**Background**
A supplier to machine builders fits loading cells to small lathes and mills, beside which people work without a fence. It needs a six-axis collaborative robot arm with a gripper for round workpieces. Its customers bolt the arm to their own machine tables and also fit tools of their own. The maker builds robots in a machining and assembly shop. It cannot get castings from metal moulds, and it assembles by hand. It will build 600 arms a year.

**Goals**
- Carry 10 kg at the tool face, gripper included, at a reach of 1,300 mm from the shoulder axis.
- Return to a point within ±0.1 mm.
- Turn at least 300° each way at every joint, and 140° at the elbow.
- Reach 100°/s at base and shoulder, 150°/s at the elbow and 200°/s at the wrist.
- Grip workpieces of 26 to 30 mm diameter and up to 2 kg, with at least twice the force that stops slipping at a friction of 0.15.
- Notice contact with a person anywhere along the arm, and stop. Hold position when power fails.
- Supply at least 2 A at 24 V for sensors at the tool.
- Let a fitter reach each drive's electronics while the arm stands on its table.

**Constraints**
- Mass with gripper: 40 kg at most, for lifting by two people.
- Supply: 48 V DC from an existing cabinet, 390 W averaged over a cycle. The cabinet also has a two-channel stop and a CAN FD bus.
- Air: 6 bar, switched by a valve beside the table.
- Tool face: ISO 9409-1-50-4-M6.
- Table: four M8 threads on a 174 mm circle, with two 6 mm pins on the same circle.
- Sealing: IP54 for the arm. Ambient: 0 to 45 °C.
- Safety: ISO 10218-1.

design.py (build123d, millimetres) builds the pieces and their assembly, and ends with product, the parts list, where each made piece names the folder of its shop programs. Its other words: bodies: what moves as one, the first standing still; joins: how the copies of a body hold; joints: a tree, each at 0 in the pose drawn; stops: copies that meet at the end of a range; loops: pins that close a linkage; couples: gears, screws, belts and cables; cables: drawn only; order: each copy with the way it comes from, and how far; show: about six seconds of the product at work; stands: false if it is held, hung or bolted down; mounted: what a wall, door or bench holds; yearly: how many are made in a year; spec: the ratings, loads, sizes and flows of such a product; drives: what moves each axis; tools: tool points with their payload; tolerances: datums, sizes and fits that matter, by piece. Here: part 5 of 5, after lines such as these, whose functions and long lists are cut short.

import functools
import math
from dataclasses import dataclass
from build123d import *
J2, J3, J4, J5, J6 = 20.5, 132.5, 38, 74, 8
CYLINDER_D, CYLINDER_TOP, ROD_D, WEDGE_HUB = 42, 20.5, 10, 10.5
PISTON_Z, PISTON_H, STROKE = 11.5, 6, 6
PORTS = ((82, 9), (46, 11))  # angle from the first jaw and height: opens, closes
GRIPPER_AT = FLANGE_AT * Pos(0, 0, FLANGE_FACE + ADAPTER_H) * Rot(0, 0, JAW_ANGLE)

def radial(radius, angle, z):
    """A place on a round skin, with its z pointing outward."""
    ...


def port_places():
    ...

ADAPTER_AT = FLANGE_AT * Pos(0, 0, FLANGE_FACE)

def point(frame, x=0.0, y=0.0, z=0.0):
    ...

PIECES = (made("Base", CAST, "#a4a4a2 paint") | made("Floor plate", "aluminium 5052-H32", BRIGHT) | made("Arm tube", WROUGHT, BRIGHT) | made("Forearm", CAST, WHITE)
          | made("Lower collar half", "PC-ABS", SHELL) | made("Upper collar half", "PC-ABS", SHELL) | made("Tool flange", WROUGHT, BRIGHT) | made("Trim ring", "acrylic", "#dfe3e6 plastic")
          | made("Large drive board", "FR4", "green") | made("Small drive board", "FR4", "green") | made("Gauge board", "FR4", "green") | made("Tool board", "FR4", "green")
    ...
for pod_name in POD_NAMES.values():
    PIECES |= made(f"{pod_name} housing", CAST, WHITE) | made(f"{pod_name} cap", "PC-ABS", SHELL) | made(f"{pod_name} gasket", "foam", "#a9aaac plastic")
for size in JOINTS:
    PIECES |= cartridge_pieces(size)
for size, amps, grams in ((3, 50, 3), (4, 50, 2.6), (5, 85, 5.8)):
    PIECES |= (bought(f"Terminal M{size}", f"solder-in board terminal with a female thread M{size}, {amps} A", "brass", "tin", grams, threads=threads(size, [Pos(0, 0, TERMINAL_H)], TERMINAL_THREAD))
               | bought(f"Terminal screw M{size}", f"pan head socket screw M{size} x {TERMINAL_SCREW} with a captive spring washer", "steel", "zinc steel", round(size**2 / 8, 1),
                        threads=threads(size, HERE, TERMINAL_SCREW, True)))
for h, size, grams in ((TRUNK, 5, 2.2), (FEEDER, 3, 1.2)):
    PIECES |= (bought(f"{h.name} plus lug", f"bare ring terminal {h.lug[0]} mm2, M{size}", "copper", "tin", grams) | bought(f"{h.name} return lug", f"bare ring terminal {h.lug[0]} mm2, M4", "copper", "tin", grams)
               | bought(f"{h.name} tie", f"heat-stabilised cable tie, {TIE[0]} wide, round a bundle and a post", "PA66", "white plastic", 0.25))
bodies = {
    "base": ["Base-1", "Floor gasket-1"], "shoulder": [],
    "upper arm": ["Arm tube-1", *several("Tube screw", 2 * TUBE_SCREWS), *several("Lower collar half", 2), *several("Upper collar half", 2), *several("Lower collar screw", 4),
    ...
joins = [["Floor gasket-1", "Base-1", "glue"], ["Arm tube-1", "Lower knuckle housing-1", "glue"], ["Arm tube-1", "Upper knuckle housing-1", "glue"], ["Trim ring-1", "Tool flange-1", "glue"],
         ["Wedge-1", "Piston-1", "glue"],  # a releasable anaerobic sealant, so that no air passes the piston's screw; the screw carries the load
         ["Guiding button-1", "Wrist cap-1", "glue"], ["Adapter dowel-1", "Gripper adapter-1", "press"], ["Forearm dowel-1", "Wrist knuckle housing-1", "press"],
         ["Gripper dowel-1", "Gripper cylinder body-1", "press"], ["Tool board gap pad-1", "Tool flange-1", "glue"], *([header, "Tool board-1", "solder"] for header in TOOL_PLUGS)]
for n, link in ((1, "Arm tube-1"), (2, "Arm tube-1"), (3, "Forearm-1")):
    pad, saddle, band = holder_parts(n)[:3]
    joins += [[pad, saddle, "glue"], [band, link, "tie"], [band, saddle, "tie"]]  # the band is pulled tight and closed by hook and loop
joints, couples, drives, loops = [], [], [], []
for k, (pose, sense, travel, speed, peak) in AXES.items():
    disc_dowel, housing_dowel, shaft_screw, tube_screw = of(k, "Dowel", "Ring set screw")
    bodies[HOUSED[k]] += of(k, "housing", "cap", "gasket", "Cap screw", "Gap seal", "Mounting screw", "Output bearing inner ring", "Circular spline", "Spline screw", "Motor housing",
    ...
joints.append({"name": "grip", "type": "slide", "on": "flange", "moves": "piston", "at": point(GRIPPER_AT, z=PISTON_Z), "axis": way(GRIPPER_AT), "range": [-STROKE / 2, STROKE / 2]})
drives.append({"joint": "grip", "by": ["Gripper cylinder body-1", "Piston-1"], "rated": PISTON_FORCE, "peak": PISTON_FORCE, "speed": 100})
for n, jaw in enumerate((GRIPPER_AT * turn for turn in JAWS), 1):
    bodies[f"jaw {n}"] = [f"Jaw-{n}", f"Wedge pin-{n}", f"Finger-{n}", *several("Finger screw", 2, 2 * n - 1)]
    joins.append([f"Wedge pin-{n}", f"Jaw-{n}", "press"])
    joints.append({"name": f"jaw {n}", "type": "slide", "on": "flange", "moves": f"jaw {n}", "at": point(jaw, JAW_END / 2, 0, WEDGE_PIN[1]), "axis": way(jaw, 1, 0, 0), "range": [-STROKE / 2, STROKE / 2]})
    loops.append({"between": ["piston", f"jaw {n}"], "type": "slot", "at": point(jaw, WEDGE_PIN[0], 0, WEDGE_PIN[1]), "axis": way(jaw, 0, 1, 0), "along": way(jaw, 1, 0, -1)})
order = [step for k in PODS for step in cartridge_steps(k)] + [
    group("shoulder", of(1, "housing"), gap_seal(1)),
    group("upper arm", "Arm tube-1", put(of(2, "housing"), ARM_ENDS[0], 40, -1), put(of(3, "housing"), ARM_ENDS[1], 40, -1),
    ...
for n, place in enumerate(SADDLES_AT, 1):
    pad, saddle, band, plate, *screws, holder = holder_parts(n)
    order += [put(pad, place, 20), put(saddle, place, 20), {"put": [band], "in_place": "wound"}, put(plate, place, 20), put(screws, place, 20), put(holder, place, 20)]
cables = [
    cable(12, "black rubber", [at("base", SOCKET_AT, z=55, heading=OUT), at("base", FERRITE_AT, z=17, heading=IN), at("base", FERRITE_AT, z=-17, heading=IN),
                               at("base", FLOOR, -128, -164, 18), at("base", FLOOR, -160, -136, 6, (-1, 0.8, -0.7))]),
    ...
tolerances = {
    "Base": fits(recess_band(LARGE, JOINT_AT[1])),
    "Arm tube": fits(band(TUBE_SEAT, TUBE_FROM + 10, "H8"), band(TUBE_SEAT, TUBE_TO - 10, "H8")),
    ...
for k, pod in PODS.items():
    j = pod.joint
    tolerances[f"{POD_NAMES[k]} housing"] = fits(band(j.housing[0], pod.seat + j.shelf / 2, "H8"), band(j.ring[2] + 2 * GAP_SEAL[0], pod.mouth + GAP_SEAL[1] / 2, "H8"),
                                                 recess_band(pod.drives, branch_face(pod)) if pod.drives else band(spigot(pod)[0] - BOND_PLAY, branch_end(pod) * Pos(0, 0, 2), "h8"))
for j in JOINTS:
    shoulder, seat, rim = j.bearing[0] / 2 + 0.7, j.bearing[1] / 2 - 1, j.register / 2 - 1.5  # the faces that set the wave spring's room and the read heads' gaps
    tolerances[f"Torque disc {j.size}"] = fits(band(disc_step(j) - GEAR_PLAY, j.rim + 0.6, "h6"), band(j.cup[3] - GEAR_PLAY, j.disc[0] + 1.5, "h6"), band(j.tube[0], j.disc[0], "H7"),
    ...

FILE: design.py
product = {
    "name": "Six-axis collaborative robot arm with gripper",
    "yearly": 600,
    "pieces": PIECES, "bodies": bodies, "joins": joins, "joints": joints, "couples": couples, "loops": loops, "drives": drives,
    "stops": [{"joint": "grip", "at": -STROKE / 2, "between": ["Piston-1", "Gripper lid-1"]}, {"joint": "grip", "at": STROKE / 2, "between": ["Piston-1", "Gripper cylinder body-1"]}],
    "tools": [{"on": "Tool flange-1", "at": point(ADAPTER_AT), "payload_kg": 10}],
    "cables": cables, "order": order, "tolerances": tolerances,
    "stands": False, "mounted": ["Base-1", "Table grommet-1"],
    "spec": {"grams": 34200, "volts": 48, "watts": 390, "ip": 54, "mates": [["Tool flange-1", "PCD 50"]],
             "flows": [{"of": "air", "bar": 6, "bore": 1.5, "in": point(GRIPPER_AT * port, z=8), "out": point(GRIPPER_AT * radial(15, angle, z))}
                       for port, (angle, _), z in zip(port_places(), PORTS, (PISTON_Z - 2.5, CYLINDER_TOP - 1.5))]},
    "show": [{"move": {"J1": -15, "J2": 2, "J3": -28, "J4": -J4, "J5": -127, "grip": 3}, "seconds": 1.4},
             {"move": {"J2": 16, "J3": -28, "J5": -113}, "seconds": 0.6},
             {"move": {"grip": -3}, "seconds": 0.3},
             {"move": {"J2": -6, "J3": -40, "J5": -147}, "seconds": 0.7},
             {"move": {"J1": 65, "J6": 90}, "seconds": 1.0},
             {"move": {"J2": 22, "J3": -40, "J5": -119}, "seconds": 0.7},
             {"move": {"grip": 3}, "seconds": 0.3},
             {"move": {"J1": 0, "J2": 0, "J3": 0, "J4": 0, "J5": 0, "J6": 0, "grip": 0}, "seconds": 1.4}],
}
